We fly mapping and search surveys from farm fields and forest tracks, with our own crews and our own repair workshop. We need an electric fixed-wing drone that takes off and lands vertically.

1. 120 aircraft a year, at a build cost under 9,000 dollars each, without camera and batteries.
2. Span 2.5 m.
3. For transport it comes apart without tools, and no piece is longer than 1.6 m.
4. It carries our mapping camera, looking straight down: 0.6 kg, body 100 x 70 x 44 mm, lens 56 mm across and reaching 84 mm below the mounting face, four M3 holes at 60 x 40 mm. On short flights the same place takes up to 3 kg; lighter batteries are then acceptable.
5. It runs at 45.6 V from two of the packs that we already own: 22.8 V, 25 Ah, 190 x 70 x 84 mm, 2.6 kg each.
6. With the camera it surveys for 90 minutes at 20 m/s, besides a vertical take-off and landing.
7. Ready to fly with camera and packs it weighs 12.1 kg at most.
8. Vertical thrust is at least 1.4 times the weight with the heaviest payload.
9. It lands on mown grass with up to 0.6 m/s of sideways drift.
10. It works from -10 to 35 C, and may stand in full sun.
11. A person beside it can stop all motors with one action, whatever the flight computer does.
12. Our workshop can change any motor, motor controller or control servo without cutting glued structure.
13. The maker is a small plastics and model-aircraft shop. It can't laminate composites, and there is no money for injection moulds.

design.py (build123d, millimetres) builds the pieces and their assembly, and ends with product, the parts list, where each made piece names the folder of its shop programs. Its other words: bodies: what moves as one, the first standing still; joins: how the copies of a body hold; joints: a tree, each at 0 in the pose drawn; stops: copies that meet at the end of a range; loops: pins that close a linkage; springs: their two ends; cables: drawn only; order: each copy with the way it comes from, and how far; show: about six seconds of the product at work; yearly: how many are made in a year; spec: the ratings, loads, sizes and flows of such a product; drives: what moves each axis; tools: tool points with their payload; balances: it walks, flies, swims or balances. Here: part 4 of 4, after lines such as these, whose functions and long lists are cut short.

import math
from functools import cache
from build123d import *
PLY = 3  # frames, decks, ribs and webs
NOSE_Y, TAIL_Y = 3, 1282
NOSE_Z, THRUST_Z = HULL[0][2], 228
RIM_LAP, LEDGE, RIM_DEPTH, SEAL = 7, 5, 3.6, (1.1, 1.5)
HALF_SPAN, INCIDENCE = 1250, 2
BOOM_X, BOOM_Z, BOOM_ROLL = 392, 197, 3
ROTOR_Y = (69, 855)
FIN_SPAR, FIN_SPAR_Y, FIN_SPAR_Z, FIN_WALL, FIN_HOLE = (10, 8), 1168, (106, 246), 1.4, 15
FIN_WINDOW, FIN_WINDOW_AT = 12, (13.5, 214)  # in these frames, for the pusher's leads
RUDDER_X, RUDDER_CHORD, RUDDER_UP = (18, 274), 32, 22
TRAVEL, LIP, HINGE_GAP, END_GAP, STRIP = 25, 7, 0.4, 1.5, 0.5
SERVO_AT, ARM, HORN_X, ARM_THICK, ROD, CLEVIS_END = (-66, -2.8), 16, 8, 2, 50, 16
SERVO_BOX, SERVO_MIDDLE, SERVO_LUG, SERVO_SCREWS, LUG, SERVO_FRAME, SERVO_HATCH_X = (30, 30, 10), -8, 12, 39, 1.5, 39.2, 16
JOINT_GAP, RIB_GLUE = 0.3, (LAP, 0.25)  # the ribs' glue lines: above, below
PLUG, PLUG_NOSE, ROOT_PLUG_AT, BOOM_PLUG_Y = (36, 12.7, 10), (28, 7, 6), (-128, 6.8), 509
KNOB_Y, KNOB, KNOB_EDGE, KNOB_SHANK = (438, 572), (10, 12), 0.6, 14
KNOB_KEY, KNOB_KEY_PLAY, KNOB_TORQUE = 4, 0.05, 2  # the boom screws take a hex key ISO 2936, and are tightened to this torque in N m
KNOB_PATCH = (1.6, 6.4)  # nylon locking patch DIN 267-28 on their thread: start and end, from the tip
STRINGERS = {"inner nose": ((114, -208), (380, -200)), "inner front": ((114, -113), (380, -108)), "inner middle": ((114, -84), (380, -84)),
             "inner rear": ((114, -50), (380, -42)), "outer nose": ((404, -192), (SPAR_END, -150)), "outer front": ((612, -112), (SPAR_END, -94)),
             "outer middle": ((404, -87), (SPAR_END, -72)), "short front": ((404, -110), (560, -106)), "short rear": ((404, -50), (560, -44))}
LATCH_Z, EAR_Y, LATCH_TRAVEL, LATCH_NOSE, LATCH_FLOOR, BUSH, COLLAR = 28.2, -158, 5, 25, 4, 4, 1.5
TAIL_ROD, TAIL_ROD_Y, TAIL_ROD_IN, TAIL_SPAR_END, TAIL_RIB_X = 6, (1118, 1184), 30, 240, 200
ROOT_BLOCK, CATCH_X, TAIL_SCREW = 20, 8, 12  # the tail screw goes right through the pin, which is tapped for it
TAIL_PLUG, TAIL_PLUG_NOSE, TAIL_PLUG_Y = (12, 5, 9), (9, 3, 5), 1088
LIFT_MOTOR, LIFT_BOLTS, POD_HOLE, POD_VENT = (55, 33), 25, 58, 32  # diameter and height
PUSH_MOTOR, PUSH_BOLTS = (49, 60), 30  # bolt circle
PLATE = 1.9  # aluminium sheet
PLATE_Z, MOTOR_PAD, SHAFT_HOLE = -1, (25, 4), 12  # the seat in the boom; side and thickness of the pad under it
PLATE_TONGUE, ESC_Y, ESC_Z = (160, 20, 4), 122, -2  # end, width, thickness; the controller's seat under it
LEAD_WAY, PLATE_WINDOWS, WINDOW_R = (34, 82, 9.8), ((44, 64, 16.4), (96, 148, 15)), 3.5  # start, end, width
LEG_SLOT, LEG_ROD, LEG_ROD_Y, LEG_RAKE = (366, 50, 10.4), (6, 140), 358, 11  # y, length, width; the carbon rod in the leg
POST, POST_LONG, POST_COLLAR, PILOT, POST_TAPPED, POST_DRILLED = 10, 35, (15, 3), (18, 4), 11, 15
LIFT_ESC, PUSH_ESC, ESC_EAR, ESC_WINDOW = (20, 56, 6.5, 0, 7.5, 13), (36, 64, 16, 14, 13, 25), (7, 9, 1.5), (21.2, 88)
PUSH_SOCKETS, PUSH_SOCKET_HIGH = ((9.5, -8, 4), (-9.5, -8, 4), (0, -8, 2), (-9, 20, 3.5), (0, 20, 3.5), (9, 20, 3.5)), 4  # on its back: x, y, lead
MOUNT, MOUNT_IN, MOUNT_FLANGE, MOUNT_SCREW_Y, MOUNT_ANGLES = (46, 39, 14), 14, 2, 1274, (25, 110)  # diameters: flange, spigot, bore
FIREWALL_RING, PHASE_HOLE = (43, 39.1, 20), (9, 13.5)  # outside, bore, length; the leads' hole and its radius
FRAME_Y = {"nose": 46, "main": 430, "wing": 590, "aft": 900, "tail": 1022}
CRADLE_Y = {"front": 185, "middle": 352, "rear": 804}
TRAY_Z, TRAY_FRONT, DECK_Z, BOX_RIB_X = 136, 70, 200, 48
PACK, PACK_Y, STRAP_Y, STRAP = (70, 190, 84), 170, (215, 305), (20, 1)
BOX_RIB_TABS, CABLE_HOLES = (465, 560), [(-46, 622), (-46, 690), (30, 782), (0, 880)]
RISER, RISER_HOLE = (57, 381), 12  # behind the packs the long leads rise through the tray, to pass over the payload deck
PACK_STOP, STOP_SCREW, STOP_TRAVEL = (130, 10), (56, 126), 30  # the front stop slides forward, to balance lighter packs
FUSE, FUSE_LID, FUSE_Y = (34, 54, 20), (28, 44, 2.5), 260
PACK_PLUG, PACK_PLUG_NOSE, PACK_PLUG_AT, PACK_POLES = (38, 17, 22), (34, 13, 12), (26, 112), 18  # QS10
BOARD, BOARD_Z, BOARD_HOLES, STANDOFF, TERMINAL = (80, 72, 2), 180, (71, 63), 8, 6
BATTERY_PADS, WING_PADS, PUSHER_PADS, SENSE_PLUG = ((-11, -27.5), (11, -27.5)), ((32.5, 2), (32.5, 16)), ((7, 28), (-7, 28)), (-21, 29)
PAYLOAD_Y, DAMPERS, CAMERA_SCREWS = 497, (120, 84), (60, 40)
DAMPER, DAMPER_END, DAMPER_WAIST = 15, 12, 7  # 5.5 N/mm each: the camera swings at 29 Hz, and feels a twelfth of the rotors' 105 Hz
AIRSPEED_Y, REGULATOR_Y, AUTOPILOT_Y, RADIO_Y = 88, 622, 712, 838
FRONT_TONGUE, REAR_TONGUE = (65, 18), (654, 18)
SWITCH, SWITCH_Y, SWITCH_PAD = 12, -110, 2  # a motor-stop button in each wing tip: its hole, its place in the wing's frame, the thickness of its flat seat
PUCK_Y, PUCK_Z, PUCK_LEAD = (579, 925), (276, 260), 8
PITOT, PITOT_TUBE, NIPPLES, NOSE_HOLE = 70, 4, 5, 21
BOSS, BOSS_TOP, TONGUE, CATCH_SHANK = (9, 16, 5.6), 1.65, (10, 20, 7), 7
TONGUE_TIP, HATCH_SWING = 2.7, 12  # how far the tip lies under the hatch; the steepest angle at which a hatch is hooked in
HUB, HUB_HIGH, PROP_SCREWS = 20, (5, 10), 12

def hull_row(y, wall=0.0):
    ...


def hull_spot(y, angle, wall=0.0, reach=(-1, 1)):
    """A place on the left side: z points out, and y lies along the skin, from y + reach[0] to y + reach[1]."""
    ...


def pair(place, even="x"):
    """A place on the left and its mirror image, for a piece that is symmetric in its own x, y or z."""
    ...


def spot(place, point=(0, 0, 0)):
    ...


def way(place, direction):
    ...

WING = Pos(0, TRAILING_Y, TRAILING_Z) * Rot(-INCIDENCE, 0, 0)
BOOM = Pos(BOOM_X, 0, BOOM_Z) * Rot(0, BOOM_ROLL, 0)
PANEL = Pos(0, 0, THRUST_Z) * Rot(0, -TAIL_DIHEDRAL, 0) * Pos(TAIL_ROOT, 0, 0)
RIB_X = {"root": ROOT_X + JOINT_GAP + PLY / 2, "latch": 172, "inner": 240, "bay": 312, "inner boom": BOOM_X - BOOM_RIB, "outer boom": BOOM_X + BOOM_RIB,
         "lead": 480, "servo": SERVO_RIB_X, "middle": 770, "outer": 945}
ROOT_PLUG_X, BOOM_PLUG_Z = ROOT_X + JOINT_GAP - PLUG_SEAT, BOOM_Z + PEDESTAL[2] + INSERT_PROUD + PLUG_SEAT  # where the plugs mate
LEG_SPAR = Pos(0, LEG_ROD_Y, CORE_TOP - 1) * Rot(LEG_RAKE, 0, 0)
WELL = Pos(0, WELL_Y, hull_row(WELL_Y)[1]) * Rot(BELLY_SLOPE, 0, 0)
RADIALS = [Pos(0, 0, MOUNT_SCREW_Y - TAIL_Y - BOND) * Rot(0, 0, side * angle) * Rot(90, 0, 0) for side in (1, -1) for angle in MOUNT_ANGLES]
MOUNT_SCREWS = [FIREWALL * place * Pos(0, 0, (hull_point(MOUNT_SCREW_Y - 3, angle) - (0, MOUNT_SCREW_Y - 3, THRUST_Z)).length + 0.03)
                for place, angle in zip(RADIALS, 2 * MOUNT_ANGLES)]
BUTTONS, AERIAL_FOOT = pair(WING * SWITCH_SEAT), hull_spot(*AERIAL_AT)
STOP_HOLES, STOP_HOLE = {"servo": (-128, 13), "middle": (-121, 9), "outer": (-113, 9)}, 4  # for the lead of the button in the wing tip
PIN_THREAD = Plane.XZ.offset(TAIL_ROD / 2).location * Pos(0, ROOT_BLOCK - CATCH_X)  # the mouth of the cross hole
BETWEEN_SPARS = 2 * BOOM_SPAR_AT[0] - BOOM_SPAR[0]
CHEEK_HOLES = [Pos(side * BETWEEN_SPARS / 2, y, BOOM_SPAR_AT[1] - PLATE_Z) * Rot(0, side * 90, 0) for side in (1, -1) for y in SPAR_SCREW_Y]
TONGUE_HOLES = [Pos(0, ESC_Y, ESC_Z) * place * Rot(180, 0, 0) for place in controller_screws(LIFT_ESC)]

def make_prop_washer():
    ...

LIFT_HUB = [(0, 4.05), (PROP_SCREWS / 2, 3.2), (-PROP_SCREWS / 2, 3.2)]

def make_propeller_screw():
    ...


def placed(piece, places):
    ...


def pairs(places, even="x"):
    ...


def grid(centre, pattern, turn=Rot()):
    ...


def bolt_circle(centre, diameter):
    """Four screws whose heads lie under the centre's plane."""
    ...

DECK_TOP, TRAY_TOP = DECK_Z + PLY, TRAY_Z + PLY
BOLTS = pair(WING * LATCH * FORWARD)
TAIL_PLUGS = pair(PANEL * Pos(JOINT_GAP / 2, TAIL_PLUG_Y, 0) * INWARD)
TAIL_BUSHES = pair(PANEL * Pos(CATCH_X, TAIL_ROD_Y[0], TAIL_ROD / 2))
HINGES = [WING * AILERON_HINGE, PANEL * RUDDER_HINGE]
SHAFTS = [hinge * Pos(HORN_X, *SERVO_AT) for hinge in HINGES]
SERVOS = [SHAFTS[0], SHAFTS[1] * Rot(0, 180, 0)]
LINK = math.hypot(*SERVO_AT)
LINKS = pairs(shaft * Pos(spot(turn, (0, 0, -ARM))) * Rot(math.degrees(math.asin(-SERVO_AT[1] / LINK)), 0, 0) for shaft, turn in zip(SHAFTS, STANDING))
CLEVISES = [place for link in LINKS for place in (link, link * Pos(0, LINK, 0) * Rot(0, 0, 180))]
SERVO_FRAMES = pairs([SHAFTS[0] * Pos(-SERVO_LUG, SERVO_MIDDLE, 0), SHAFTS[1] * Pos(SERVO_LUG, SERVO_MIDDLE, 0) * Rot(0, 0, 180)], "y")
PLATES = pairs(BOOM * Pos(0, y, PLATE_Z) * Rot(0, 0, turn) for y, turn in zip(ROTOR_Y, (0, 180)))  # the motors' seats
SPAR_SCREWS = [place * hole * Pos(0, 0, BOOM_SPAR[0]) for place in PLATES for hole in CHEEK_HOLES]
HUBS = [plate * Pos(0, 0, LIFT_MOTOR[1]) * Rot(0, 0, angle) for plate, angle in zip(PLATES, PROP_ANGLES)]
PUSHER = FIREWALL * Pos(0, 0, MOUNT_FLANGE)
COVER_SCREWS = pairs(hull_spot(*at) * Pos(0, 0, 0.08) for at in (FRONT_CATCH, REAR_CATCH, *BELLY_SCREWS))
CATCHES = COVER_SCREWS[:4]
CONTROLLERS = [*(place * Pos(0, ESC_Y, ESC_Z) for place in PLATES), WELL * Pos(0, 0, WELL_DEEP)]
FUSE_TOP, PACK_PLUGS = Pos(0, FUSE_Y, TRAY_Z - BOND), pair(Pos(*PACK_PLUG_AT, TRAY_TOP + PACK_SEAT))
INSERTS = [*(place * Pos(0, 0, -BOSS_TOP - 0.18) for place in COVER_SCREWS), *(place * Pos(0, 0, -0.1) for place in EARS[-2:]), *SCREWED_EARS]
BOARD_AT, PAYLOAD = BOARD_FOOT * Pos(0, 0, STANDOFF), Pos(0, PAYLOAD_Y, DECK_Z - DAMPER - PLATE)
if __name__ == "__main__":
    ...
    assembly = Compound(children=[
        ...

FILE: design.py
        *placed(make_prop_washer(), [hub * Pos(0, 0, HUB_HIGH[0]) for hub in HUBS]),  # Prop washer
        *placed(make_propeller_screw(), [hub * Pos(x, 0, HUB_HIGH[0] + PLATE) for hub in HUBS for x, _ in LIFT_HUB[1:]]),  # Propeller screw
    ])


# ---------------------------------------------------------------- the product

PAINT, BLACK = "#d5dadd paint", "#1e1f21 paint"
SIDES = [(1, "Left", 1), (2, "Right", -1)]
ROTORS = ["front left rotor", "front right rotor", "rear left rotor", "rear right rotor"]
PROPELLERS = ["Clockwise propeller-1", "Anticlockwise propeller-1", "Anticlockwise propeller-2", "Clockwise propeller-2"]
SURFACES = ["left aileron", "right aileron", "left ruddervator", "right ruddervator"]
SURFACE_COPIES = [[f"{name}-{k}" for name in names] for names in (("Aileron", "Aileron horn", "Aileron strip"), ("Ruddervator", "Tail horn", "Tail strip")) for k in (1, 2)]
WING_RIBS = [f"{name.capitalize()} rib" for name in RIB_X]
WING_STRINGERS = [f"{name.capitalize()} stringer" for name in STRINGERS]
FIN_FRAMES = ["Front fin frame-1", "Rear fin frame-1"]
FRAMES = [f"{name.capitalize()} frame-1" for name in FRAME_Y] + [f"{name.capitalize()} cradle-1" for name in CRADLE_Y] + FIN_FRAMES
DECKS, RIMS = ["Battery tray-1", "Payload deck-1", "Avionics deck-1"], ["Front rim-1", "Rear rim-1", "Belly rim-1"]
STRIPS = [f"{end} {seam} strip-1" for seam in ("spine", "keel") for end in ("Front", "Rear")] + ["Tail keel strip-1"]
LIFT = "brushless outrunner motor 260 rpm/V, 45.6 V, 40 A, 1500 W"
PUSH = "long brushless outrunner motor 230 rpm/V, 45.6 V, 80 A, 3000 W"
SERVO = "digital wing servo 10 mm, 6 V, 0.6 N m, metal gears"


def each(name, *numbers):
    return [f"{name}-{k}" for k in numbers]


def run(name, first, count):
    """So many copies that belong to the first, second ... unit."""
    return each(name, *range((first - 1) * count + 1, first * count + 1))


def xyz(vector):
    return [round(v, 4) for v in Vector(vector)]


def axis_of(place, direction=(0, 0, 1)):
    return {"at": xyz(place.position), "axis": xyz(way(place, direction))}


def made(material, finish, *names, **more):
    return {name: {"folder": name.lower().replace(" ", "_"), "material": material, "finish": finish, **more} for name in names}


def bought(name, finish, material, grams, *threads):
    return {"bought": name, "finish": finish, "material": material, "grams": grams, **({"threads": list(threads)} if threads else {})}


def thread(male, size, start, end):
    return {"male": male, "d": size, "pitch": {2: 0.4, 3: 0.5, 4: 0.7, 5: 0.8, 6: 1}[size], "from": xyz(start), "to": xyz(end)}


def tapped(size, places, depth):
    return [thread(False, size, place.position, spot(place, (0, 0, -depth))) for place in places]


def carbon(name, grams):
    return bought(name, "#26282a plastic", "carbon fibre", grams)


PIECES = {
    **made("ABS", PAINT, "Left side", "Right side", "Front hatch", "Rear hatch", "Belly cover", "Upper boom shell", "Lower boom shell", "Aileron", "Ruddervator", "Servo cover",
           *(f"{side} {half} {skin}" for _, side, _ in SIDES for half in ("upper", "lower") for skin in ("skin", "tail skin"))),
    **made("ASA", PAINT, "Left fairing", "Right fairing", "Ventral fin", "Left wing tip", "Right wing tip", "Leg", "Front puck seat", "Rear puck seat"),
    **made("ASA", "#d5dadd plastic", *(name[:-2] for name in RIMS + STRIPS), "Controller well", "Hatch tongue", "Left pylon core", "Right pylon core", "Socket frame",
           "Tail root block", "Aileron horn", "Tail horn", "Servo frame", "Inner sleeve block", "Outer sleeve block"),
    **made("ABS", "#d5dadd plastic", "Boom seam strip"),
    **made("foam", "black foam", "Pylon seal"),
    **made("foam", "white foam", *WING_STRINGERS),
    **made("resin", PAINT, "Tail saddle", "Left tail cover", "Right tail cover"),
    **made("resin", "#9fb0bd paint", "Left latch housing", "Right latch housing"),
    **made("plywood", "plywood", *(name[:-2] for name in FRAMES + DECKS), *WING_RIBS, "Battery stop", "Front stop", "Box rib", "Spar web",
           "Wing rear web", "Tail servo rib", "Tail outer rib", "Tail rear web", "Pod former"),
    **made("fabric", "#d5dadd fabric", "Aileron strip", "Tail strip", flexible=True),
    **made("aluminium 6061-T6", "aluminium", "Payload plate", "Latch ear", "Front hardpoint", "Rear hardpoint", "Nose cone", "Prop washer", "Firewall ring"),
    **made("aluminium 6061-T6", "aluminium", "Motor plate", threads=tapped(3, CHEEK_HOLES, (BETWEEN_SPARS - LEAD_WAY[2]) / 2) + tapped(3, TONGUE_HOLES, PLATE_TONGUE[2])),
    **made("aluminium 7075-T6", PAINT, "Tail skid"),
    **made("aluminium 6061-T6", "aluminium", "Pusher mount", threads=tapped(3, [place * Pos(0, 0, MOUNT[1] / 2) for place in RADIALS], 9)),
    **made("aluminium 7075-T6", "aluminium", "Front boom post", threads=tapped(5, [Pos(0, 0, PILOT[0])], POST_TAPPED)),
    **made("aluminium 7075-T6", "aluminium", "Rear boom post", threads=tapped(5, [Pos(0, 0, PILOT[1])], POST_TAPPED)),
    **made("aluminium 7075-T6", "aluminium", "Tail pin", threads=tapped(3, [PIN_THREAD], TAIL_ROD)),
    **made("aluminium 6061-T6", BLACK, "Latch knob"),
    **made("aluminium 6061-T6", "aluminium", "Catch screw", threads=[thread(True, 3, (0, 0, 0), (0, 0, -CATCH_SHANK))]),
    **made("stainless steel 303", "stainless steel", "Latch bolt"),
    **made("stainless steel 303", "stainless steel", "Boom screw", threads=[thread(True, 5, (0, 0, -2), (0, 0, -KNOB_SHANK))],
           tightened=f"to {KNOB_TORQUE} N m with a {KNOB_KEY} mm hex key",
           lock=f"nylon locking patch DIN 267-28, {KNOB_PATCH[0]} to {KNOB_PATCH[1]} mm from the tip, fused on by a coater after machining"),
    **made("brass C360", "brass", "Latch bush", "Tail bush"),
    **made("stainless steel 304", "stainless steel", "Latch spring"),
    **made("FR4", "green", "Power board"),

    "Lift base": bought(LIFT, BLACK, "aluminium", 28, *tapped(3, bolt_circle(Pos(), LIFT_BOLTS), 6.5)),
    "Lift stator": bought(LIFT, "copper", "copper", 112),
    "Lift bell": bought(LIFT, BLACK, "aluminium", 79, *tapped(3, [Pos(x, 0, LIFT_MOTOR[1]) for x, _ in LIFT_HUB[1:]], 6.5)),
    "Lift bearing": bought(LIFT, "steel", "steel", 3),
    "Pusher base": bought(PUSH, BLACK, "aluminium", 40, *tapped(4, bolt_circle(Pos(), PUSH_BOLTS), 6.5)),
    "Pusher stator": bought(PUSH, "copper", "copper", 214),
    "Pusher bell": bought(PUSH, BLACK, "aluminium", 140, thread(True, 6, (0, 0, PUSH_MOTOR[1] + HUB_HIGH[1]), (0, 0, PUSH_MOTOR[1] + HUB_HIGH[1] + 10))),
    "Pusher bearing": bought(PUSH, "steel", "steel", 3),
    "Clockwise propeller": bought("carbon propeller 16 x 5.4 inch, clockwise", "#85817a plastic", "carbon fibre", 26),
    "Anticlockwise propeller": bought("carbon propeller 16 x 5.4 inch, anticlockwise", "#85817a plastic", "carbon fibre", 26),
    "Pusher propeller": bought("carbon propeller 15 x 8 inch", "#85817a plastic", "carbon fibre", 34),
    "Lift controller": bought("slim opto motor controller 45.6 V 60 A, sealed, with heat sink", BLACK, "aluminium", 38),
    "Pusher controller": bought("opto motor controller 45.6 V 115 A, sealed, with heat sink, and sockets on its back", BLACK, "aluminium", 100),
    "Servo case": bought(SERVO, BLACK, "aluminium", 26),
    "Servo arm": bought(SERVO, "black plastic", "PA6", 2),
    "Clevis": bought("clevis M2", "steel", "steel", 1.2, thread(False, 2, (0, CLEVIS_END - 9, 0), (0, CLEVIS_END, 0))),
    "Battery": bought("lithium polymer pack 22.8 V 25 Ah with protection and thermistor", "#2c3a55 plastic", "lithium polymer", 2600),
    "Battery strap": {**bought("hook and loop strap 20 x 600", "black fabric", "fabric", 8), "flexible": True},
    "Battery plug": bought("QS10 panel plug with two ears, 190 A, 300 A peak", "black plastic", "PA6", 33),
    "Battery socket": bought("QS10-S anti-spark socket 190 A, 300 A peak", "black plastic", "PA6", 36),
    "Main fuse": bought("fuse block with lid: bolt-down fuse 175 A 58 V and blade fuse 3 A 58 V on a common inlet", "black plastic", "PA6", 55),
    "Module plug": bought("blind-mate panel plug with two ears, 2 x 80 A and 9 signal pins 3 A", "black plastic", "PA6", 12),
    "Module socket": bought("blind-mate panel socket with two ears, 2 x 80 A and 9 signal pins 3 A, contacts floating 0.5 mm", "black plastic", "PA6", 12),
    "Tail plug": bought("servo plug, 3 pins 5 A", "black plastic", "PA6", 1),
    "Tail socket": bought("servo socket, 3 pins 5 A", "black plastic", "PA6", 1),
    "Regulator": bought("regulator 45.6 V to 6 V 10 A and 5 V 3 A", BLACK, "aluminium", 57),
    "Autopilot": bought("autopilot 5 V 2.5 W with gyros, accelerometers and barometer", "#e2701e plastic", "ABS", 75),
    "Radio": bought("telemetry radio 900 MHz, 5 V 1 W", "#8a8d90 plastic", "aluminium", 40),
    "Aerial": bought("helical stub aerial on a bulkhead socket", "black plastic", "ABS", 1),
    "Airspeed sensor": bought("differential pressure sensor 5 V", "black plastic", "ABS", 8),
    "Arming switch": bought("latching push button 12 mm, 5 V 3 A", "red plastic", "ABS", 5),
    "Front puck": bought("satellite receiver with compass, 5 V", "white plastic", "ABS", 36),
    "Rear puck": bought("satellite receiver, 5 V", "black plastic", "ABS", 24),
    "Pitot tube": bought("pitot-static tube 4 mm", "aluminium", "aluminium", 4),
    "Camera": bought("mapping camera with 35 mm lens, 5 V 5 W", "black plastic", "aluminium", 600, *tapped(3, grid(Pos(), CAMERA_SCREWS), 6)),
    "Damper": bought("waisted silicone mount 12 x 15, M3, 30 Shore A, 5.5 N/mm", "black rubber", "silicone", 3,
                     thread(True, 3, (0, 0, 0), (0, 0, 7)), thread(False, 3, (0, 0, -DAMPER), (0, 0, 5 - DAMPER))),
    "Tail screw": bought("knurled thumb screw M3 x 12 with nylon locking patch", "blackened steel", "stainless steel 303", 1.6, thread(True, 3, (0, 0, 0), (0, 0, -TAIL_SCREW))),
    "Grommet": bought("silicone sleeve grommet for a 9 mm hole, 23 long", "black rubber", "silicone", 0.4),
    "Standoff": bought("hexagon spacer M3 x 8, tapped through", "brass", "brass", 1.3, thread(False, 3, (0, 0, 0), (0, 0, STANDOFF))),
    "Front seal": bought("self-adhesive EPDM foam tape 4 x 1.5", "black foam", "foam", 1),
    "Rear seal": bought("self-adhesive EPDM foam tape 4 x 1.5", "black foam", "foam", 1),
    "Joiner": carbon("carbon tube 20 x 17, 767 long", 103),
    "Centre sleeve": carbon("carbon tube 22 x 20.1, 210 long", 20),
    "Wing sleeve": carbon("carbon tube 22 x 20.1, braided at 45 degrees, 279 long", 27),
    "Locating pin": carbon("carbon tube 8 x 6, 301 long", 10),
    "Spar cap": carbon("carbon strip 8 x 2, 1000 long", 25),
    "Tail spar": carbon("carbon tube 6 x 4, 270 long", 6.5),
    "Boom spar": carbon("carbon strip 15 x 1.5, 726 long, with four holes 3.1", 25),
    "Fin spar": carbon("square carbon tube 10 x 10 x 1, 140 long", 8),
    "Boom rod": carbon("carbon rod 3, 430 long", 4.7),
    "Leg rod": carbon("carbon rod 6, 140 long", 6),
    **{name: {"bought": size} for name, size in {
        "Motor screw": "ISO7380 M3x8", "Payload screw": "ISO7380 M3x6", "Belly screw": "ISO7380 M3x6", "Mount screw": "ISO7380 M3x10", "Propeller screw": "ISO7380 M3x12",
        "Stop screw": "ISO7380 M3x10", "Controller screw": "ISO7380 M3x6", "Spar screw": "ISO7380 M3x6", "Dowel": "ISO2338 3x22",
        "Plug screw": "ISO7380 M3x6", "Plug bolt": "ISO7380 M3x8", "Plug nut": "ISO4032 M3",
        "Board screw": "ISO7380 M3x6", "Pusher screw": "ISO4762 M4x20", "Servo screw": "ISO4762 M2x5", "Jam nut": "ISO4032 M2", "Nut": "ISO4032 M3", "Lock nut": "ISO7040 M6",
        "Washer": "ISO7089 M6", "Small insert": "INSERT M3x4", "Servo insert": "INSERT M2x4", "Pushrod": "ROD M2x50", "Clevis pin": "ISO2338 1.5x5"}.items()},
}


def glued(first, *others):
    return [[first, other, "glue"] for other in others]


def side_joins(k, side):
    """The bonds of one half of the fuselage, one wing, one tail panel and one boom."""
    def own(*names):
        return [f"{name}-{k}" for name in names]

    shell, fairing, upper, lower, top, bottom, core = (f"{side} {name}-1" for name in ("side", "fairing", "upper skin", "lower skin", "upper tail skin", "lower tail skin", "pylon core"))
    ribs, tail_ribs = own(*WING_RIBS), own("Tail root block", "Tail servo rib", "Tail outer rib")
    inboard, boom_ribs = own("Root rib", "Latch rib", "Inner rib", "Bay rib", "Inner boom rib"), own("Inner boom rib", "Outer boom rib")
    formers, spars, laps, caps = (each(name, k, k + 2) for name in ("Pod former", "Boom spar", "Boom seam strip", "Spar cap"))
    stringers, dowels = own(*WING_STRINGERS), each("Dowel", *range(k, 11, 2))
    return [
        *glued(shell, *FRAMES, *DECKS, *RIMS, *STRIPS, fairing, "Centre sleeve-1", "Tail saddle-1", "Controller well-1", "Firewall ring-1", "Ventral fin-1", "Nose cone-1",
               "Front puck seat-1", "Rear puck seat-1"),
        *glued(f"Box rib-{k}", "Main frame-1", "Payload deck-1", "Centre sleeve-1"),
        *glued(fairing, "Centre sleeve-1", f"{side} latch housing-1"),
        *glued(f"Latch bush-{k}", f"{side} latch housing-1"), *glued(f"Latch knob-{k}", f"Latch bolt-{k}"),
        *glued("Front hatch-1", f"Hatch tongue-{k}"), *glued("Rear hatch-1", f"Hatch tongue-{k + 2}"),
        *glued("Battery tray-1", f"Nut-{k + 4}", *run("Plug nut", k + 2, 2)),
        [f"Battery plug-{k}", f"Battery socket-{k}", "press"],  # its sprung contacts grip, and it is pulled by hand
        *glued("Tail saddle-1", *own("Tail pin", "Tail socket")),

        *glued(upper, lower, *ribs, *stringers, caps[1], *own("Wing rear web", "Aileron strip"), f"{side} wing tip-1"),
        *glued(lower, *ribs, *stringers, caps[0], f"Wing rear web-{k}", f"{side} wing tip-1"),
        *glued(lower, f"Servo cover-{k}"), *glued(bottom, f"{side} tail cover-1"),  # taped on, and peeled off to change a servo
        *glued(f"Spar web-{k}", *ribs[1:], *caps),
        *glued(f"Wing rear web-{k}", *own("Middle rib", "Outer rib")), *glued(f"Servo rib-{k}", f"Servo frame-{k}"),
        *glued(f"Inner sleeve block-{k}", *own("Root rib", "Spar web", "Wing sleeve")), *glued(f"Outer sleeve block-{k}", *own("Inner boom rib", "Spar web", "Wing sleeve")),
        *glued(f"Wing sleeve-{k}", *inboard), *glued(f"Locating pin-{k}", *inboard), *glued(f"Latch ear-{k}", *inboard[:2]), *glued(inboard[0], *run("Plug nut", k, 2)),
        *(join for rib in boom_ribs for join in glued(rib, *own("Front hardpoint", "Rear hardpoint", "Socket frame"), *dowels)),
        *glued(f"Front hardpoint-{k}", *dowels[:2]), *glued(f"Rear hardpoint-{k}", dowels[2]), *glued(f"Socket frame-{k}", *dowels[3:]),
        *glued(f"Aileron-{k}", *own("Aileron horn", "Aileron strip")),

        *glued(top, bottom, *tail_ribs, *own("Tail rear web", "Tail strip")), *glued(bottom, *tail_ribs, f"Tail rear web-{k}"),
        *glued(f"Tail rear web-{k}", *tail_ribs[1:]), *glued(f"Tail spar-{k}", *tail_ribs), *glued(tail_ribs[0], *own("Tail plug", "Tail bush")),
        *glued(tail_ribs[1], f"Servo frame-{k + 2}"), *glued(f"Ruddervator-{k}", *own("Tail horn", "Tail strip")),

        *glued(f"Lower boom shell-{k}", *own("Upper boom shell", "Leg"), core, *formers, *laps), *glued(f"Upper boom shell-{k}", *laps),
        *(join for n, spar, lap in zip((k, k + 2), spars, laps) for join in glued(spar, core, lap, *formers, *each("Boom rod", n, n + 4))),
        *glued(core, *own("Front boom post", "Rear boom post", "Leg", "Pylon seal"), *each("Boom rod", *range(k, 9, 2))), *glued(*own("Leg", "Leg rod")),
    ]


INSERT_SEATS = [*2 * RIMS[:1], *2 * RIMS[1:2], *8 * RIMS[2:], *(seat for seat in ("Controller well-1", "Left fairing-1", "Right fairing-1", "Left pylon core-1",
                                                                                  "Right pylon core-1", "Socket frame-1", "Socket frame-2") for _ in range(2))]
# The screws of motors, motor plates, controllers, plugs, propellers, board and payload are set with thread locker
JOINS = [
    *glued("Left side-1", "Right side-1"),
    *glued("Battery tray-1", "Front cradle-1", "Middle cradle-1", "Main frame-1", "Battery stop-1", "Main fuse-1"),
    *glued("Payload deck-1", "Main frame-1", "Wing frame-1", *run("Nut", 1, 4)),
    *glued("Avionics deck-1", "Wing frame-1", "Aft frame-1", "Rear cradle-1"),
    *glued("Front rim-1", "Front seal-1"), *glued("Rear rim-1", "Rear seal-1"),
    *glued("Fin spar-1", "Ventral fin-1", *FIN_FRAMES), *glued("Tail saddle-1", *FIN_FRAMES),
    *glued("Ventral fin-1", "Tail skid-1"), *glued("Nose cone-1", "Pitot tube-1"), *glued("Pusher mount-1", "Grommet-1"),
    # These stand on mounting tape, and can be taken off
    *glued("Avionics deck-1", "Regulator-1", "Autopilot-1", "Radio-1"), *glued("Battery tray-1", "Airspeed sensor-1"),
    *glued("Front puck seat-1", "Front puck-1"), *glued("Rear puck seat-1", "Rear puck-1"),
    *glued("Left wing tip-1", "Arming switch-1"), *glued("Right wing tip-1", "Arming switch-2"), *glued("Left side-1", "Aerial-1"),  # held by their own ring nuts
    # The inserts are knurled, and melted in
    *([f"Small insert-{k}", seat, "press"] for k, seat in enumerate(INSERT_SEATS, 1)),
    *([insert, f"Servo frame-{n}", "press"] for n in range(1, 5) for insert in run("Servo insert", n, 2)),
    *([f"Clevis pin-{k}", f"Clevis-{k}", "press"] for k in range(1, 9)),  # the pin of a spring clevis, which is opened by hand
    *([strap, held, "tie"] for strap in each("Battery strap", 1, 2) for held in ("Battery tray-1", *each("Battery", 1, 2))),  # hook and loop
    *side_joins(1, "Left"), *side_joins(2, "Right"),
]

BODIES = {
    "airframe": ["Left side-1"],
    **{name: [f"Lift bell-{k}", PROPELLERS[k - 1], f"Prop washer-{k}", *run("Propeller screw", k, 2)] for k, name in enumerate(ROTORS, 1)},
    "pusher": ["Pusher bell-1", "Pusher propeller-1", "Washer-1", "Lock nut-1"],
    **{name: copies[:2] for name, copies in zip(SURFACES, SURFACE_COPIES)},
    **{f"{name} servo": [f"Servo arm-{k}"] for k, name in enumerate(SURFACES, 1)},
    **{f"{name} rod": [f"Pushrod-{k}", *run("Jam nut", k, 2), *run("Clevis", k, 2), *run("Clevis pin", k, 2)] for k, name in enumerate(SURFACES, 1)},
    **{f"{side.lower()} latch": [f"Latch bolt-{k}", f"Latch knob-{k}"] for k, side, _ in SIDES},
}


def hinge(name, place, direction, on="airframe", **more):
    return {"name": name, "type": "hinge", "on": on, "moves": name, **axis_of(place, direction), **more}


THROWS = [[-TRAVEL - up, TRAVEL - up] for up in (0, 0, RUDDER_UP, RUDDER_UP)]
JOINTS = [
    *(hinge(name, place, (0, 0, 1)) for name, place in zip(ROTORS, PLATES)),
    hinge("pusher", PUSHER, (0, 0, 1)),
    *(hinge(f"{name} servo", place, (1, 0, 0), range=throw) for name, place, throw in zip(SURFACES, pairs(SHAFTS), THROWS)),
    *(hinge(f"{name} rod", place, (1, 0, 0), f"{name} servo") for name, place in zip(SURFACES, LINKS)),
    *(hinge(name, place, (1, 0, 0), range=throw, flexes=copies[2]) for name, place, throw, copies in zip(SURFACES, pairs(HINGES), THROWS, SURFACE_COPIES)),
    *({"name": f"{side.lower()} latch", "type": "slide", "on": "airframe", "moves": f"{side.lower()} latch", **axis_of(place), "range": [0, LATCH_TRAVEL]}
      for (_, side, _), place in zip(SIDES, BOLTS)),
]


def put(copies, way_in=None, travel=0, **more):
    return {"put": [copies] if isinstance(copies, str) else copies, **({"from": xyz(way_in), "travel": travel} if way_in else {}), **more}


def group(name, *steps):
    return {"group": name, "steps": list(steps)}


UP, DOWN, AHEAD, ASTERN = Vector(0, 0, 1), Vector(0, 0, -1), Vector(0, -1, 0), Vector(0, 1, 0)


def along(name, places, first=1, travel=15):
    """One step for each copy, which comes along its own axis."""
    return [put(f"{name}-{k}", way(place, UP), travel) for k, place in enumerate(places, first)]


def with_inserts(copy):
    """A printed piece with its inserts melted in."""
    first, count = INSERT_SEATS.index(copy), INSERT_SEATS.count(copy)
    return group(f"{copy} with inserts", put(copy), *along("Small insert", INSERTS[first:first + count], first + 1, 10))


def control_steps(n, rib, skin, up):
    """Built aside: a servo frame on its rib, a control surface on its upper skin, and their pushrod."""
    name, fork, (surface_copy, _, strip) = SURFACES[n - 1], SERVO_FRAMES[n - 1], SURFACE_COPIES[n - 1]
    ends = [way(place, AHEAD) for place in CLEVISES[2 * n - 2:2 * n]]
    return [group(f"{name} rib", put(f"Servo frame-{n}"), put(run("Servo insert", n, 2), way(fork, DOWN), 10), put(rib, way(fork, (-1, 0, 0)), 10)),
            group(f"{name} skin", put(skin), put(strip, -up, 20), put(surface_copy, path=[xyz(up * 0.3), xyz(way(pairs(HINGES)[n - 1], ASTERN) * 30)])),
            group(f"{name} rod", put(f"Pushrod-{n}"), *(put(copy, end, 12) for piece in ("Jam nut", "Clevis") for copy, end in zip(run(piece, n, 2), ends)))]


def link_steps(n, cover):
    """The servo goes in through its hatch, and is linked up."""
    out, down = way(SERVO_FRAMES[n - 1], DOWN), way(LINKS[n - 1], DOWN)
    return [put([f"Servo case-{n}", f"Servo arm-{n}"], out, 30), put(run("Servo screw", n, 2), out, 15), put(cover, out, 30),
            put(SURFACE_COPIES[n - 1][1], down, 20), put(f"@{SURFACES[n - 1]} rod", down, 30),
            put(run("Clevis pin", n, 2), way(LINKS[n - 1], (1, 0, 0)) * (1 if n % 2 else -1), 10)]


def wing_steps(k, side, sign):
    up, out, name = way(WING, UP), Vector(sign, 0, 0), SURFACES[k - 1]
    return [*control_steps(k, f"Servo rib-{k}", f"{side} upper skin-1", up),
            group(f"{side} ear", put(f"Root rib-{k}"), put([f"Latch ear-{k}", *run("Plug nut", k, 2)], out, 15), put(f"Latch rib-{k}", out, 15)),
            group(f"{side} socket", put(f"@Socket frame-{k} with inserts"), put(f"Module socket-{k + 2}", DOWN, 20), put(run("Plug screw", k + 4, 2), DOWN, 15)),
            group(f"{side} tip", put(f"{side} wing tip-1"), put(f"Arming switch-{k}", up, 25)),
            group(f"{side} wing", put(f"{side} lower skin-1"), put(f"Spar cap-{k}", up, 40), put(f"Spar web-{k}", up, 40),
                  put([f"{name}-{k}" for name in WING_STRINGERS], up, 40), put(f"@{side} ear", up, 60),
                  put([f"{rib}-{k}" for rib in WING_RIBS[2:] if rib != "Servo rib"], up, 50), put(f"@{name} rib", up, 60),
                  put([f"Inner sleeve block-{k}", f"Outer sleeve block-{k}"], up, 40), put([f"Spar cap-{k + 2}", f"Wing rear web-{k}"], up, 40),
                  put([f"Front hardpoint-{k}", f"Rear hardpoint-{k}"], UP, 40), put(f"@{side} socket", UP, 40), put(each("Dowel", *range(k, 11, 2)), out, 30),
                  put([f"Wing sleeve-{k}", f"Locating pin-{k}", f"Module plug-{k}"], -out, 300), put(run("Plug bolt", k, 2), -out, 15), put(f"@{name} skin", up, 60),
                  put(f"@{side} tip", out, 30), *link_steps(k, f"Servo cover-{k}"))]


def tail_steps(k, side):
    panel = pair(PANEL)[k - 1]
    up, root, name = way(panel, UP), way(TAIL_PLUGS[k - 1], UP), SURFACES[k + 1]
    return [*control_steps(k + 2, f"Tail servo rib-{k}", f"{side} upper tail skin-1", up),
            group(f"{side} tail", put(f"{side} lower tail skin-1"), put([f"Tail root block-{k}", f"Tail outer rib-{k}"], up, 30),
                  put(f"@{name} rib", up, 40), put(f"Tail rear web-{k}", up, 30), put([f"Tail spar-{k}", f"Tail plug-{k}"], root, 260),
                  put(f"@{name} skin", up, 50), put(f"Tail bush-{k}", up, 12), *link_steps(k + 2, f"{side} tail cover-1"))]


def boom_steps(k, side, sign):
    """The frame is bonded and screwed together in a jig, and closed in the two shells; the controllers go in last, from below."""
    up, out, ends = way(pair(BOOM)[k - 1], UP), way(pair(BOOM)[k - 1], (sign, 0, 0)), (k, k + 2)
    return [group(f"{side} leg", put(f"Leg-{k}"), put(f"Leg rod-{k}", way(pair(BOOM * LEG_SPAR)[k - 1], UP), LEG_ROD[1] + 10)),
            group(f"{side} boom", put(f"@{side} pylon core-1 with inserts"),
                  *(put(copies, toward, 20) for n, toward in zip(ends, (out, -out)) for copies in (each("Boom rod", n, n + 4), f"Boom spar-{n}", f"Boom seam strip-{n}")),
                  put(each("Motor plate", *ends), up, 30), *(step for n in ends for step in along("Spar screw", SPAR_SCREWS[4 * n - 4:4 * n], 4 * n - 3)),
                  put(each("Pod former", *ends), -up, 20),
                  put([f"Front boom post-{k}", f"Rear boom post-{k}", f"Module plug-{k + 2}"], UP, 50), put(run("Plug screw", k + 2, 2), UP, 15),
                  put(f"Lower boom shell-{k}", -up, 30), put(f"Upper boom shell-{k}", up, 70), put(f"Pylon seal-{k}", UP, 30), put(f"@{side} leg", -up, 35),
                  *(step for n in ends for step in (put([f"Lift base-{n}", f"Lift stator-{n}", f"Lift bell-{n}", *run("Lift bearing", n, 2)], up, 30),
                                                    put(run("Motor screw", n, 4), -up, 25), put(f"Lift controller-{n}", -up, 25), put(run("Controller screw", n, 2), -up, 25))))]


def field_steps(k, side, sign):
    """One side's wing, boom and tail panel go on."""
    out, bolt, root = Vector(sign, 0, 0), way(BOLTS[k - 1], UP), way(TAIL_PLUGS[k - 1], UP)
    return [put(f"@{side} fairing-1 with inserts", out, 90), put(f"Module socket-{k}", out, 20), put(run("Plug screw", k, 2), out, 15),
            put(f"{side} latch housing-1", way(WING, UP), 30),
            put([f"Tail pin-{k}", f"Tail socket-{k}"], -root, 50), put(f"@{side} wing", out, 300),
            # The latch is built once, before the wing, and is drawn back as the wing goes on
            *(put(f"Latch {name}-{k}", bolt, 40) for name in ("bolt", "spring", "bush", "knob")),
            put(f"@{side} boom", DOWN, 60), put(each("Boom screw", k, k + 2), UP, 40),
            put(f"@{side} tail", -root, 50), put(f"Tail screw-{k}", way(TAIL_BUSHES[k - 1], UP), 20)]


def hatch_steps(n, name, tongue, swing, rise):
    """A hatch is hooked in by its tongues and swung down."""
    pivot = {"at": [0, tongue[0] + LEDGE - 1, round(hull_row(tongue[0])[2], 1)], "axis": [1, 0, 0], "angle": swing}
    return [put(f"{name.split()[0]} seal-1", UP, 90), group(name, put(f"{name}-1"), put(run("Hatch tongue", n, 2), DOWN, 60)),
            put(f"@{name}", turn=pivot, path=[[0, 14, rise], [0, 0, 90]]), *along("Catch screw", CATCHES[2 * n - 2:2 * n], 2 * n - 1)]


PACK_TIP = -20
PACK_TILT = Pos(0, PACK_Y + PACK[1], TRAY_TOP + PLY + 1) * Rot(PACK_TIP, 0, 0)
ORDER = [
    *map(with_inserts, dict.fromkeys(INSERT_SEATS)),
    *(step for k, side, sign in SIDES for step in (*wing_steps(k, side, sign), *tail_steps(k, side), *boom_steps(k, side, sign))),
    group("saddle", put("Tail saddle-1"), put(FIN_FRAMES, DOWN, 60), put("Fin spar-1", DOWN, 60)),
    group("payload deck", put("Payload deck-1"), put(run("Nut", 1, 4), UP, 10)),
    group("tray", put("Battery tray-1"), put([*each("Nut", 5, 6), *run("Plug nut", 2, 4), "Main fuse-1", "Front cradle-1", "Middle cradle-1"], DOWN, 20),
          put(["Battery stop-1", "Front stop-1", *each("Battery plug", 1, 2)], UP, 20), put([*each("Stop screw", 1, 2), *run("Plug bolt", 2, 4)], UP, 20)),
    group("frames", put("Main frame-1"), put(run("Standoff", 1, 4), AHEAD, 10), put(run("Board screw", 2, 4), ASTERN, 10), put("@payload deck", ASTERN, 20),
          put(each("Box rib", 1, 2), UP, 80), put("Wing frame-1", ASTERN, 20), put("Avionics deck-1", ASTERN, 20), put("Rear cradle-1", DOWN, 20), put("Aft frame-1", ASTERN, 20),
          put("@tray", AHEAD, 20), put(STRIPS[:2], UP, 20), put("Tail frame-1", DOWN, 100), put(STRIPS[2:], DOWN, 20), put("@Belly rim-1 with inserts", DOWN, 100)),
    group("nose", put("Nose cone-1"), put("Pitot tube-1", ASTERN, 100)),
    group("pusher", put("Pusher mount-1"), put("Grommet-1", AHEAD, 30),
          put(["Pusher base-1", "Pusher stator-1", "Pusher bell-1", *each("Pusher bearing", 1, 2)], ASTERN, 20),
          put(run("Pusher screw", 1, 4), AHEAD, 30)),
    group("payload", put("Camera-1"), put("Payload plate-1", UP, 20), put(run("Payload screw", 2, 4), UP, 12)),
    put("Right side-1"),
    *(put(copy, (1, 0, 0), 200) for copy in ("Nose frame-1", *(f"@{name} with inserts" for name in (*RIMS[:2], "Controller well-1")),
                                             "@saddle", "Firewall ring-1", "@frames", "Left side-1")),
    put("Centre sleeve-1", (1, 0, 0), 230), put(["Front puck seat-1", "Rear puck seat-1"], UP, 50), put(["Front puck-1", "Rear puck-1"], UP, 20),
    put("Ventral fin-1", DOWN, 110), put("Tail skid-1", DOWN, 30), put("@nose", AHEAD, 40), *along("Aerial", [AERIAL_FOOT]),
    put("@pusher", ASTERN, 40), *along("Mount screw", MOUNT_SCREWS), put("Pusher controller-1", way(WELL, DOWN), 40), put(run("Controller screw", 5, 2), way(WELL, DOWN), 25),
    # The electrics go in through the hatches, and come out the same way
    put("Power board-1", path=[[0, -150, 0], [0, 0, 150]]), put(run("Board screw", 1, 4), path=[[0, -150, 0], [0, 0, 150]]),
    *(put(copy, path=[[0, 0, 1], [0, to_hatch, 0], [0, 0, 150]]) for copy, to_hatch in (("Regulator-1", 80), ("Radio-1", -25))),
    put(run("Damper", 1, 4), DOWN, 110), put(["Autopilot-1", "Airspeed sensor-1"], UP, 150),
    put("@payload", DOWN, 130), put(run("Payload screw", 1, 4), DOWN, 110), put("Belly cover-1", DOWN, 100), *along("Belly screw", COVER_SCREWS[4:]),
    put("Joiner-1", (1, 0, 0), 500), *(step for side in SIDES for step in field_steps(*side)),
    *(put(copies, way(hub, UP), 20) for k, hub in enumerate(HUBS, 1) for copies in (PROPELLERS[k - 1], f"Prop washer-{k}", run("Propeller screw", k, 2))),
    *(put(copy, ASTERN, 30) for copy in ("Pusher propeller-1", "Washer-1", "Lock nut-1")),
    # A pack goes in tail first, and is tipped down
    *(put(copy, turn={**axis_of(PACK_TILT, (1, 0, 0)), "angle": PACK_TIP}, path=[xyz(way(PACK_TILT, AHEAD) * 100), [0, 0, 150]]) for copy in each("Battery", 1, 2)),
    put(each("Battery strap", 1, 2), in_place="tied"), put(each("Battery socket", 1, 2), UP, 130),
    *hatch_steps(1, "Front hatch", FRONT_TONGUE, 5, 10), *hatch_steps(2, "Rear hatch", REAR_TONGUE, HATCH_SWING, 0),
]


def cable(diameter, colour, *corners):
    """Straight runs between the corners, which are rounded."""
    corners = [Vector(p) for p in corners]
    heads = [(b - a).normalized() for a, b in zip(corners, corners[1:])]
    through = [(corners[0], heads[0])]
    for corner, a, b in zip(corners[1:], heads, heads[1:]):
        reach = 3.3 * diameter * math.tan(math.radians(a.get_angle(b)) / 2)
        through += [(corner - a * reach, a), (corner + b * reach, b)]
    return {"d": diameter, "finish": f"{colour} rubber", "through": [["airframe", xyz(p), xyz(head)] for p, head in (*through, (corners[-1], heads[-1]))]}


def both(diameter, colour, *corners):
    """A cable on the left, and its mirror image."""
    return [cable(diameter, colour, *((side * p.X, p.Y, p.Z) for p in map(Vector, corners))) for side in (1, -1)]

def servo_lead(step, *corners):
    """Three cores side by side, on the left and on the right."""
    return [core for k, colour in ((-1, "brown"), (0, "red"), (1, "orange")) for core in both(1.2, colour, *(Vector(p) + step * (1.25 * k) for p in corners))]


def on(place, *points):
    return [spot(place, p) for p in points]


def terminal(at):
    """The top of a screw terminal on the power board."""
    return spot(BOARD_AT, (*at, BOARD[2] + TERMINAL))


def slack_loop(k):
    """A lead of the pusher's controller, from the next frame over a loop to its socket: long enough to plug it in with the controller 40 mm below its well."""
    x, y, _ = PUSH_SOCKETS[k]
    ahead = math.copysign(1, y)
    return on(CONTROLLERS[-1], (x, y + 60 * ahead, 22), (x, y + 34 * ahead, 22), (x, y + 28 * ahead, 51), (x, y, 51), (x, y, PUSH_ESC[3]))


def power_cables():
    """Plus and minus run side by side everywhere, and well away from the compass. What passes the payload bay lies on top of its deck."""
    (x, y), pole, bend = PACK_PLUG_AT, PACK_POLES / 2, 3.3 * 8
    top, low, fuse = TRAY_Z + 2 * PACK_PLUG[2] + 0.2, TRAY_Z - bend - 0.1, spot(FUSE_TOP, (-8, 0, -FUSE[2] / 2))
    (plus, minus), end = map(terminal, BATTERY_PADS), Vector(0, FUSE[1] / 2, 0)
    # Both packs have their plus on the left. The link puts them in series; the right pack's plus passes the fuse
    for at, colour in ((x + pole, "red"), (x - pole, "black"), (pole - x, "red"), (-pole - x, "black")):
        yield cable(8, colour, (at, PACK_Y, top + bend + 1), (at, y, top + bend + 1), (at, y, top))
    yield cable(8, "red", (x + pole, y, TRAY_Z), (x + pole, y, low), (-x - pole, y, low), (-x - pole, y, TRAY_Z))
    yield cable(8, "red", (pole - x, y, TRAY_Z), (pole - x, y, low), (pole - x, 160, low), (fuse.X, 210, fuse.Z), fuse - end)
    yield cable(8, "red", fuse + end, (fuse.X, 330, fuse.Z), (plus.X, plus.Y - 4, fuse.Z), plus + AHEAD * 4)
    yield cable(8, "black", (x - pole, y, TRAY_Z), (x - pole, y, low), (0, 210, low), (0, 330, low), (minus.X, minus.Y - 4, low), minus + AHEAD * 4)
    # The regulator has a fuse of its own, ahead of the main one
    across, riser = RISER[0] - 2, RISER[1] + 1
    for k, (colour, *start) in enumerate((("black", minus + (6, 0, 0), (26, minus.Y, minus.Z), (across, riser + 2.2, minus.Z)),
                                          ("red", fuse + end + (16, 0, 2), (8, 320, 128), (across, riser, 128)))):
        z, at = DECK_TOP + 11 + 2.2 * k, REGULATOR_Y - 1.1 + 2.2 * k
        yield cable(2, colour, *start, (*start[-1][:2], z), (across, at, z), (36, at, 208), (27.5, at, 208))
    for k, (sign, colour) in enumerate(((1, "red"), (-1, "black"))):
        root, z = spot(WING, (ROOT_PLUG_X - PLUG[2], ROOT_PLUG_AT[0] + 9 * sign, ROOT_PLUG_AT[1])), DECK_TOP + 5 + 4.5 * k
        wing, pusher = terminal(WING_PADS[k]) + AHEAD * 2, terminal(PUSHER_PADS[k])
        yield from both(4, colour, wing, (65, wing.Y, z), (65, root.Y - 30, z), (70, root.Y, root.Z), root)
        over, under, out, (x, y) = DECK_TOP + 13.2 + 2.2 * sign, 174 + 2.2 * sign, 396 - 2.2 * sign, CABLE_HOLES[0]
        yield cable(4, colour, pusher, (pusher.X, out, pusher.Z), (-across, out, over), (-across, 594, over), (x, y + 2.2 * sign, over), (x, y + 2.2 * sign, under),
                    (0, 700, under), (0, 820, under - 4), *slack_loop(k))
    for k in range(3):  # the phases pass the fin's spar on its left
        x, z = (2.1 * part(math.radians(210 - 120 * k)) for part in (math.cos, math.sin))
        window = [(FIN_WINDOW_AT[0] + x, FIN_SPAR_Y + step, FIN_WINDOW_AT[1] + z) for step in (-30, 20)]
        yield cable(3.5, "black", *slack_loop(3 + k)[::-1], *window, *on(PUSHER, *((x, PHASE_HOLE[1] - z, along) for along in (-50, 8))))


def signal_cables():
    """Hoses, and the leads of the autopilot."""
    socket_x, pilot, ahead, astern = ROOT_PLUG_X - PLUG[2], DECK_TOP + 13, AUTOPILOT_Y - 32, AUTOPILOT_Y + 32
    for side in (1, -1):
        yield cable(3, "white", (side * NIPPLES / 2, NOSE_Y + 22, NOSE_Z), (side * NIPPLES / 2, 40, NOSE_Z), (side * 4, 60, TRAY_TOP + 7), (side * 4, AIRSPEED_Y - 15, TRAY_TOP + 7))
    root, sense = spot(WING, (socket_x, ROOT_PLUG_AT[0], ROOT_PLUG_AT[1] + 2)), terminal(SENSE_PLUG)
    yield from both(3, "grey", (13, ahead, pilot), (13, ahead - 4, 236), (30, 600, 234), (36, 530, 234), (66, root.Y, root.Z + 5), (84, root.Y, root.Z), root)
    yield from servo_lead(way(PANEL, UP), (13, astern, pilot + 1), (13, astern + 4, 232), (24, 800, 226), (14, 915, 226), (10, 1022, 228),
                          *on(PANEL, (-26, TAIL_PLUG_Y, 0), (-TAIL_PLUG[2], TAIL_PLUG_Y, 0)))
    yield cable(2, "white", (0, astern, pilot), (0, astern + 4, 234), (0, CABLE_HOLES[-1][1], 226), (*CABLE_HOLES[-1], 170), *slack_loop(2))
    yield cable(2.5, "grey", sense, sense + AHEAD * 10, (-6, sense.Y - 10, 218.5), (-6, 640, 218.5), (0, ahead - 4, 234), (0, ahead, pilot))
    for x, colour in ((-9, "red"), (-6, "black"), (6, "black"), (9, "red")):  # 6 V and 5 V
        yield cable(2, colour, (x, REGULATOR_Y + 16.5, 208), (x, AUTOPILOT_Y - 47, 208))
    yield cable(3, "grey", (12, AUTOPILOT_Y + 47, 209), (12, RADIO_Y - 31, 209))
    yield cable(2, "black", (18, RADIO_Y - 23, 209), (30, RADIO_Y - 23, 209), (*CABLE_HOLES[2], 209), *on(AERIAL_FOOT, (0, 0, -30), (0, 0, -8)))
    (x, y), over = RISER, DECK_TOP + 16.2
    yield cable(3, "grey", (-22.5, 685, 214), (-46, 685, 214), (-46, 685, 160), (-30, 590, 160), (-30, PAYLOAD_Y + 35, 160))
    yield cable(2.5, "grey", (22.5, 690, 213), (x - 2, 690, 213), (x - 2, 640, over), (x - 2, y - 2, over), (x - 2, y - 2, 132), (x - 25, 360, 132), (30, 190, 128),
                (0, 160, 128), (0, STOP_SCREW[1], 128), (0, STOP_SCREW[1], TRAY_TOP + 6), (0, AIRSPEED_Y + 10, TRAY_TOP + 6))
    front, rear = (pair(hull_spot(y, PUCK_LEAD))[1].position for y in PUCK_Y)
    yield cable(3, "black", (front.X, front.Y, PUCK_Z[0]), (front.X, front.Y, 245), (front.X, ahead - 8, 245), (front.X, ahead + 7, pilot))
    yield cable(3, "black", (rear.X, rear.Y, PUCK_Z[1]), (rear.X, rear.Y, 238), (-16, astern + 8, 242), (-16, astern - 7, pilot))


def module_cables():
    """In the wings, the booms and the tail panels."""
    start, y, end = ROOT_PLUG_X + PLUG[2], ROOT_PLUG_AT[0], BOOM_X - PLUG[1] / 2
    servo = spot(WING.inverse() * SERVOS[0], (-4 - SERVO_BOX[0], SERVO_MIDDLE, 0))
    for pole, step, diameter, colour in ((9, 2.2, 4, "red"), (-9, -2.2, 4, "black"), (-14, -6, 2.5, "grey")):
        yield from both(diameter, colour, *on(WING, (start, y + pole, 5), (160, y + 4 + step, 5), (end, y + 4 + step, 5)))
    yield from servo_lead(ASTERN, *on(WING, (start, y, 10.5), (370, -124, 11), (420, -124, 12), (460, -118, 7), (520, servo.Y, servo.Z), servo))
    # Out to the button in the wing tip and back, in one cable that passes over the boom's socket and the servo
    yield from both(2, "grey", *on(WING, (start, y - 3, 9), (355, y - 3, 9), (378, -129, 11.9), (406, -129, 11.9), (RIB_X["lead"], -128, 9.5),
                                   *((RIB_X[rib], *hole) for rib, hole in STOP_HOLES.items())), *on(BUTTONS[0], (0.1 - SWITCH / 2, 0, -10)))
    for rotor, knob, sign in zip(ROTOR_Y, KNOB_Y, (1, -1)):
        def at(x, distance, z):
            return spot(BOOM, (x, BOOM_PLUG_Y - sign * distance, z))

        motor, post, foot = abs(BOOM_PLUG_Y - rotor), abs(BOOM_PLUG_Y - knob), BOOM_PLUG_Z - BOOM_Z - PLUG[2]
        near, far, tongue = motor - ESC_Y - LIFT_ESC[1] / 2, motor - ESC_Y + LIFT_ESC[1] / 2, motor - PLATE_TONGUE[0]
        for side, colour in ((1, "red"), (-1, "black")):
            x = 9 * side - 0.7
            yield from both(3, colour, at(2 * side - 0.7, 5, foot), at(3 * side, 5, 1), at(3 * side, 29, 1), at(5 * side, 42, 12), at(x, post - 12, 13), at(x, post + 15, 13),
                            at(3.2 * side, post + 41, 9), at(3.2 * side, tongue - 72, 9), at(6.5 * side, tongue - 10, -6.5), at(6.5 * side, near, -6.5))
        yield from both(2, "white", at(-0.7, 11, foot), at(0, 11, 5.5), at(0, 29, 5.5), at(2, 40, 15), at(8, post - 12, 16.5), at(8, post + 13, 16.5), at(0, post + 41, 11),
                        at(0, tongue - 72, 11), at(3.6, tongue - 10, -8.6), at(3.6, near, -8.6))
        for x, z, slot in ((-6.5, -6.5, -3), (-3.8, -8.4, 0), (6.5, -6.5, 3)):
            yield from both(2.5, "black", at(x, far, z), at(x, far + 14, z), at(slot, motor - 58, -6.5), at(slot, motor - 42, PLATE_Z + 1.6),
                            at(slot, motor - LIFT_MOTOR[0] / 2 + 0.4, PLATE_Z + 1.6))
    yield from servo_lead(way(PANEL, UP), *on(PANEL, (JOINT_GAP + TAIL_PLUG[2], TAIL_PLUG_Y, 0), (26, TAIL_PLUG_Y, 0)),
                          *on(SHAFTS[1], (4, -48, 0), (58, -48, 0), (58, SERVO_MIDDLE, 0), (4 + SERVO_BOX[0], SERVO_MIDDLE, 0)))


# Rails
#   45.6 V: two packs in series through the QS10 plugs under the front hatch (190 A, 300 A peak), which are the main switch; 6 AWG through the fuse of 175 A
#           to the power board (240 A). 50 to 60 A in hover, 140 A in transition, 160 A in a full climb, 240 A for seconds with all five motors at their peak
#   45.6 V: power board, root plug and boom plug (80 A, 12 AWG) to each boom; 14 AWG to its two lift controllers (60 A); three phases to each motor (40 A peak)
#   45.6 V: power board, 12 AWG, to the pusher's controller (115 A); three phases to the pusher (80 A peak)
#   45.6 V: the fuse block's inlet, fuse 3 A, to the regulator: if the main fuse blows, the aircraft still steers and glides
#   6 V, 10 A: regulator, the autopilot's servo rail, root and tail plugs, to the four servos (2 A each at stall)
#   5 V, 3 A: regulator to the autopilot, and from it to radio, receivers, airspeed sensor and camera; through both arming switches in series to the opto inputs of the five controllers
# Signals, in the grey, white and black cables of the autopilot, which have several cores
#   outputs 1 to 4: lift controllers; 5: pusher's controller; 6, 7: aileron servos; 8, 9: tail servos; 10: camera's trigger
#   inputs: volts and amperes from the power board, airspeed (two hoses from the pitot), two receivers, radio with the motor-stop order, the voltage behind the arming switches through 100 kilohms
#   with either arming switch out no controller has an input, whatever the autopilot does; the motors have no brake or encoder
# The nine signal pins of a root plug: 1, 2 and 3 the aileron servo's 6 V, return and signal; 4 and 5 the front and the rear throttle;
#   6 the 5 V from the arming switches; 7 the return of the opto inputs, apart from the motors' minus; 8 and 9 out to the tip's arming switch and back. A boom plug passes on 4 to 7, in the grey cable
# Leads end in ring lugs at the board and the fuses, and in plugs at the servos and the controllers, with slack to draw these out. They are twisted in pairs,
# tied to the frames, and potted where they pass a skin; none of this is drawn
CABLES = [*power_cables(), *signal_cables(), *module_cables()]

product = {
    "name": "VTOL fixed-wing survey drone, 2.5 m span",
    "yearly": 120,
    "pieces": PIECES,
    "bodies": BODIES,
    "joins": JOINS,
    "joints": JOINTS,
    "loops": [{"between": [f"{name} rod", name], **axis_of(link * Pos(0, LINK, 0), (1, 0, 0))} for name, link in zip(SURFACES, LINKS)],
    "stops": [{"joint": f"{side.lower()} latch", "at": at, "between": [f"Latch bolt-{k}", other]}
              for k, side, _ in SIDES for at, other in ((0, f"{side} latch housing-1"), (LATCH_TRAVEL, f"Latch bush-{k}"))],
    "springs": [{"copy": f"Latch spring-{k}", "from": ["airframe", xyz(spot(place, (0, 0, LATCH_NOSE - BUSH)))],
                 "to": [f"{side.lower()} latch", xyz(spot(place, (0, 0, LATCH_FLOOR + COLLAR)))]} for (k, side, _), place in zip(SIDES, BOLTS)],
    "drives": [*({"joint": name, "by": [f"Lift stator-{k}", f"Lift bell-{k}"], "rated": 0.8, "peak": 1.4, "speed": 8500 * 6} for k, name in enumerate(ROTORS, 1)),
               {"joint": "pusher", "by": ["Pusher stator-1", "Pusher bell-1"], "rated": 1.8, "peak": 3.2, "speed": 9600 * 6},
               *({"joint": f"{name} servo", "by": [f"Servo case-{k}", f"Servo arm-{k}"], "rated": 0.3, "peak": 0.6, "speed": 430} for k, name in enumerate(SURFACES, 1))],
    "tools": [{"on": "Payload plate-1", "at": xyz(PAYLOAD.position), "payload_kg": 3}],  # with lighter packs; 2 kg with these
    "balances": True,
    "cables": CABLES,
    "order": ORDER,
    "show": [{"move": {"left aileron servo": 25, "right aileron servo": -25, "left ruddervator servo": -40, "right ruddervator servo": -40}, "seconds": 0.8},
             {"move": {"left aileron servo": -25, "right aileron servo": 25, "left ruddervator servo": 0, "right ruddervator servo": -40}, "seconds": 0.8},
             {"move": {f"{name} servo": -up for name, up in zip(SURFACES, (0, 0, RUDDER_UP, RUDDER_UP))}, "seconds": 0.4},
             {"move": {name: 1440 * turn for name, turn in zip(ROTORS, (-1, 1, 1, -1))}, "seconds": 1.6, "steady": True},
             {"move": {"pusher": 1080, **{name: 2520 * turn for name, turn in zip(ROTORS, (-1, 1, 1, -1))}}, "seconds": 1.2, "steady": True},
             {"move": {"pusher": 2520, "left aileron servo": 12, "right aileron servo": -12, "left ruddervator servo": 0, "right ruddervator servo": 0}, "seconds": 1.2, "steady": True}],
    "spec": {"size": [2 * HALF_SPAN, None, None], "grams": 12100, "volts": 45.6,
             "loads": [{"on": "Lift base-1", "newtons": 60, "way": xyz(way(PLATES[0], UP)), "at": xyz(PLATES[0].position)},
                       {"on": "Pusher base-1", "newtons": 74, "way": xyz(AHEAD), "at": xyz(PUSHER.position)}]},
}
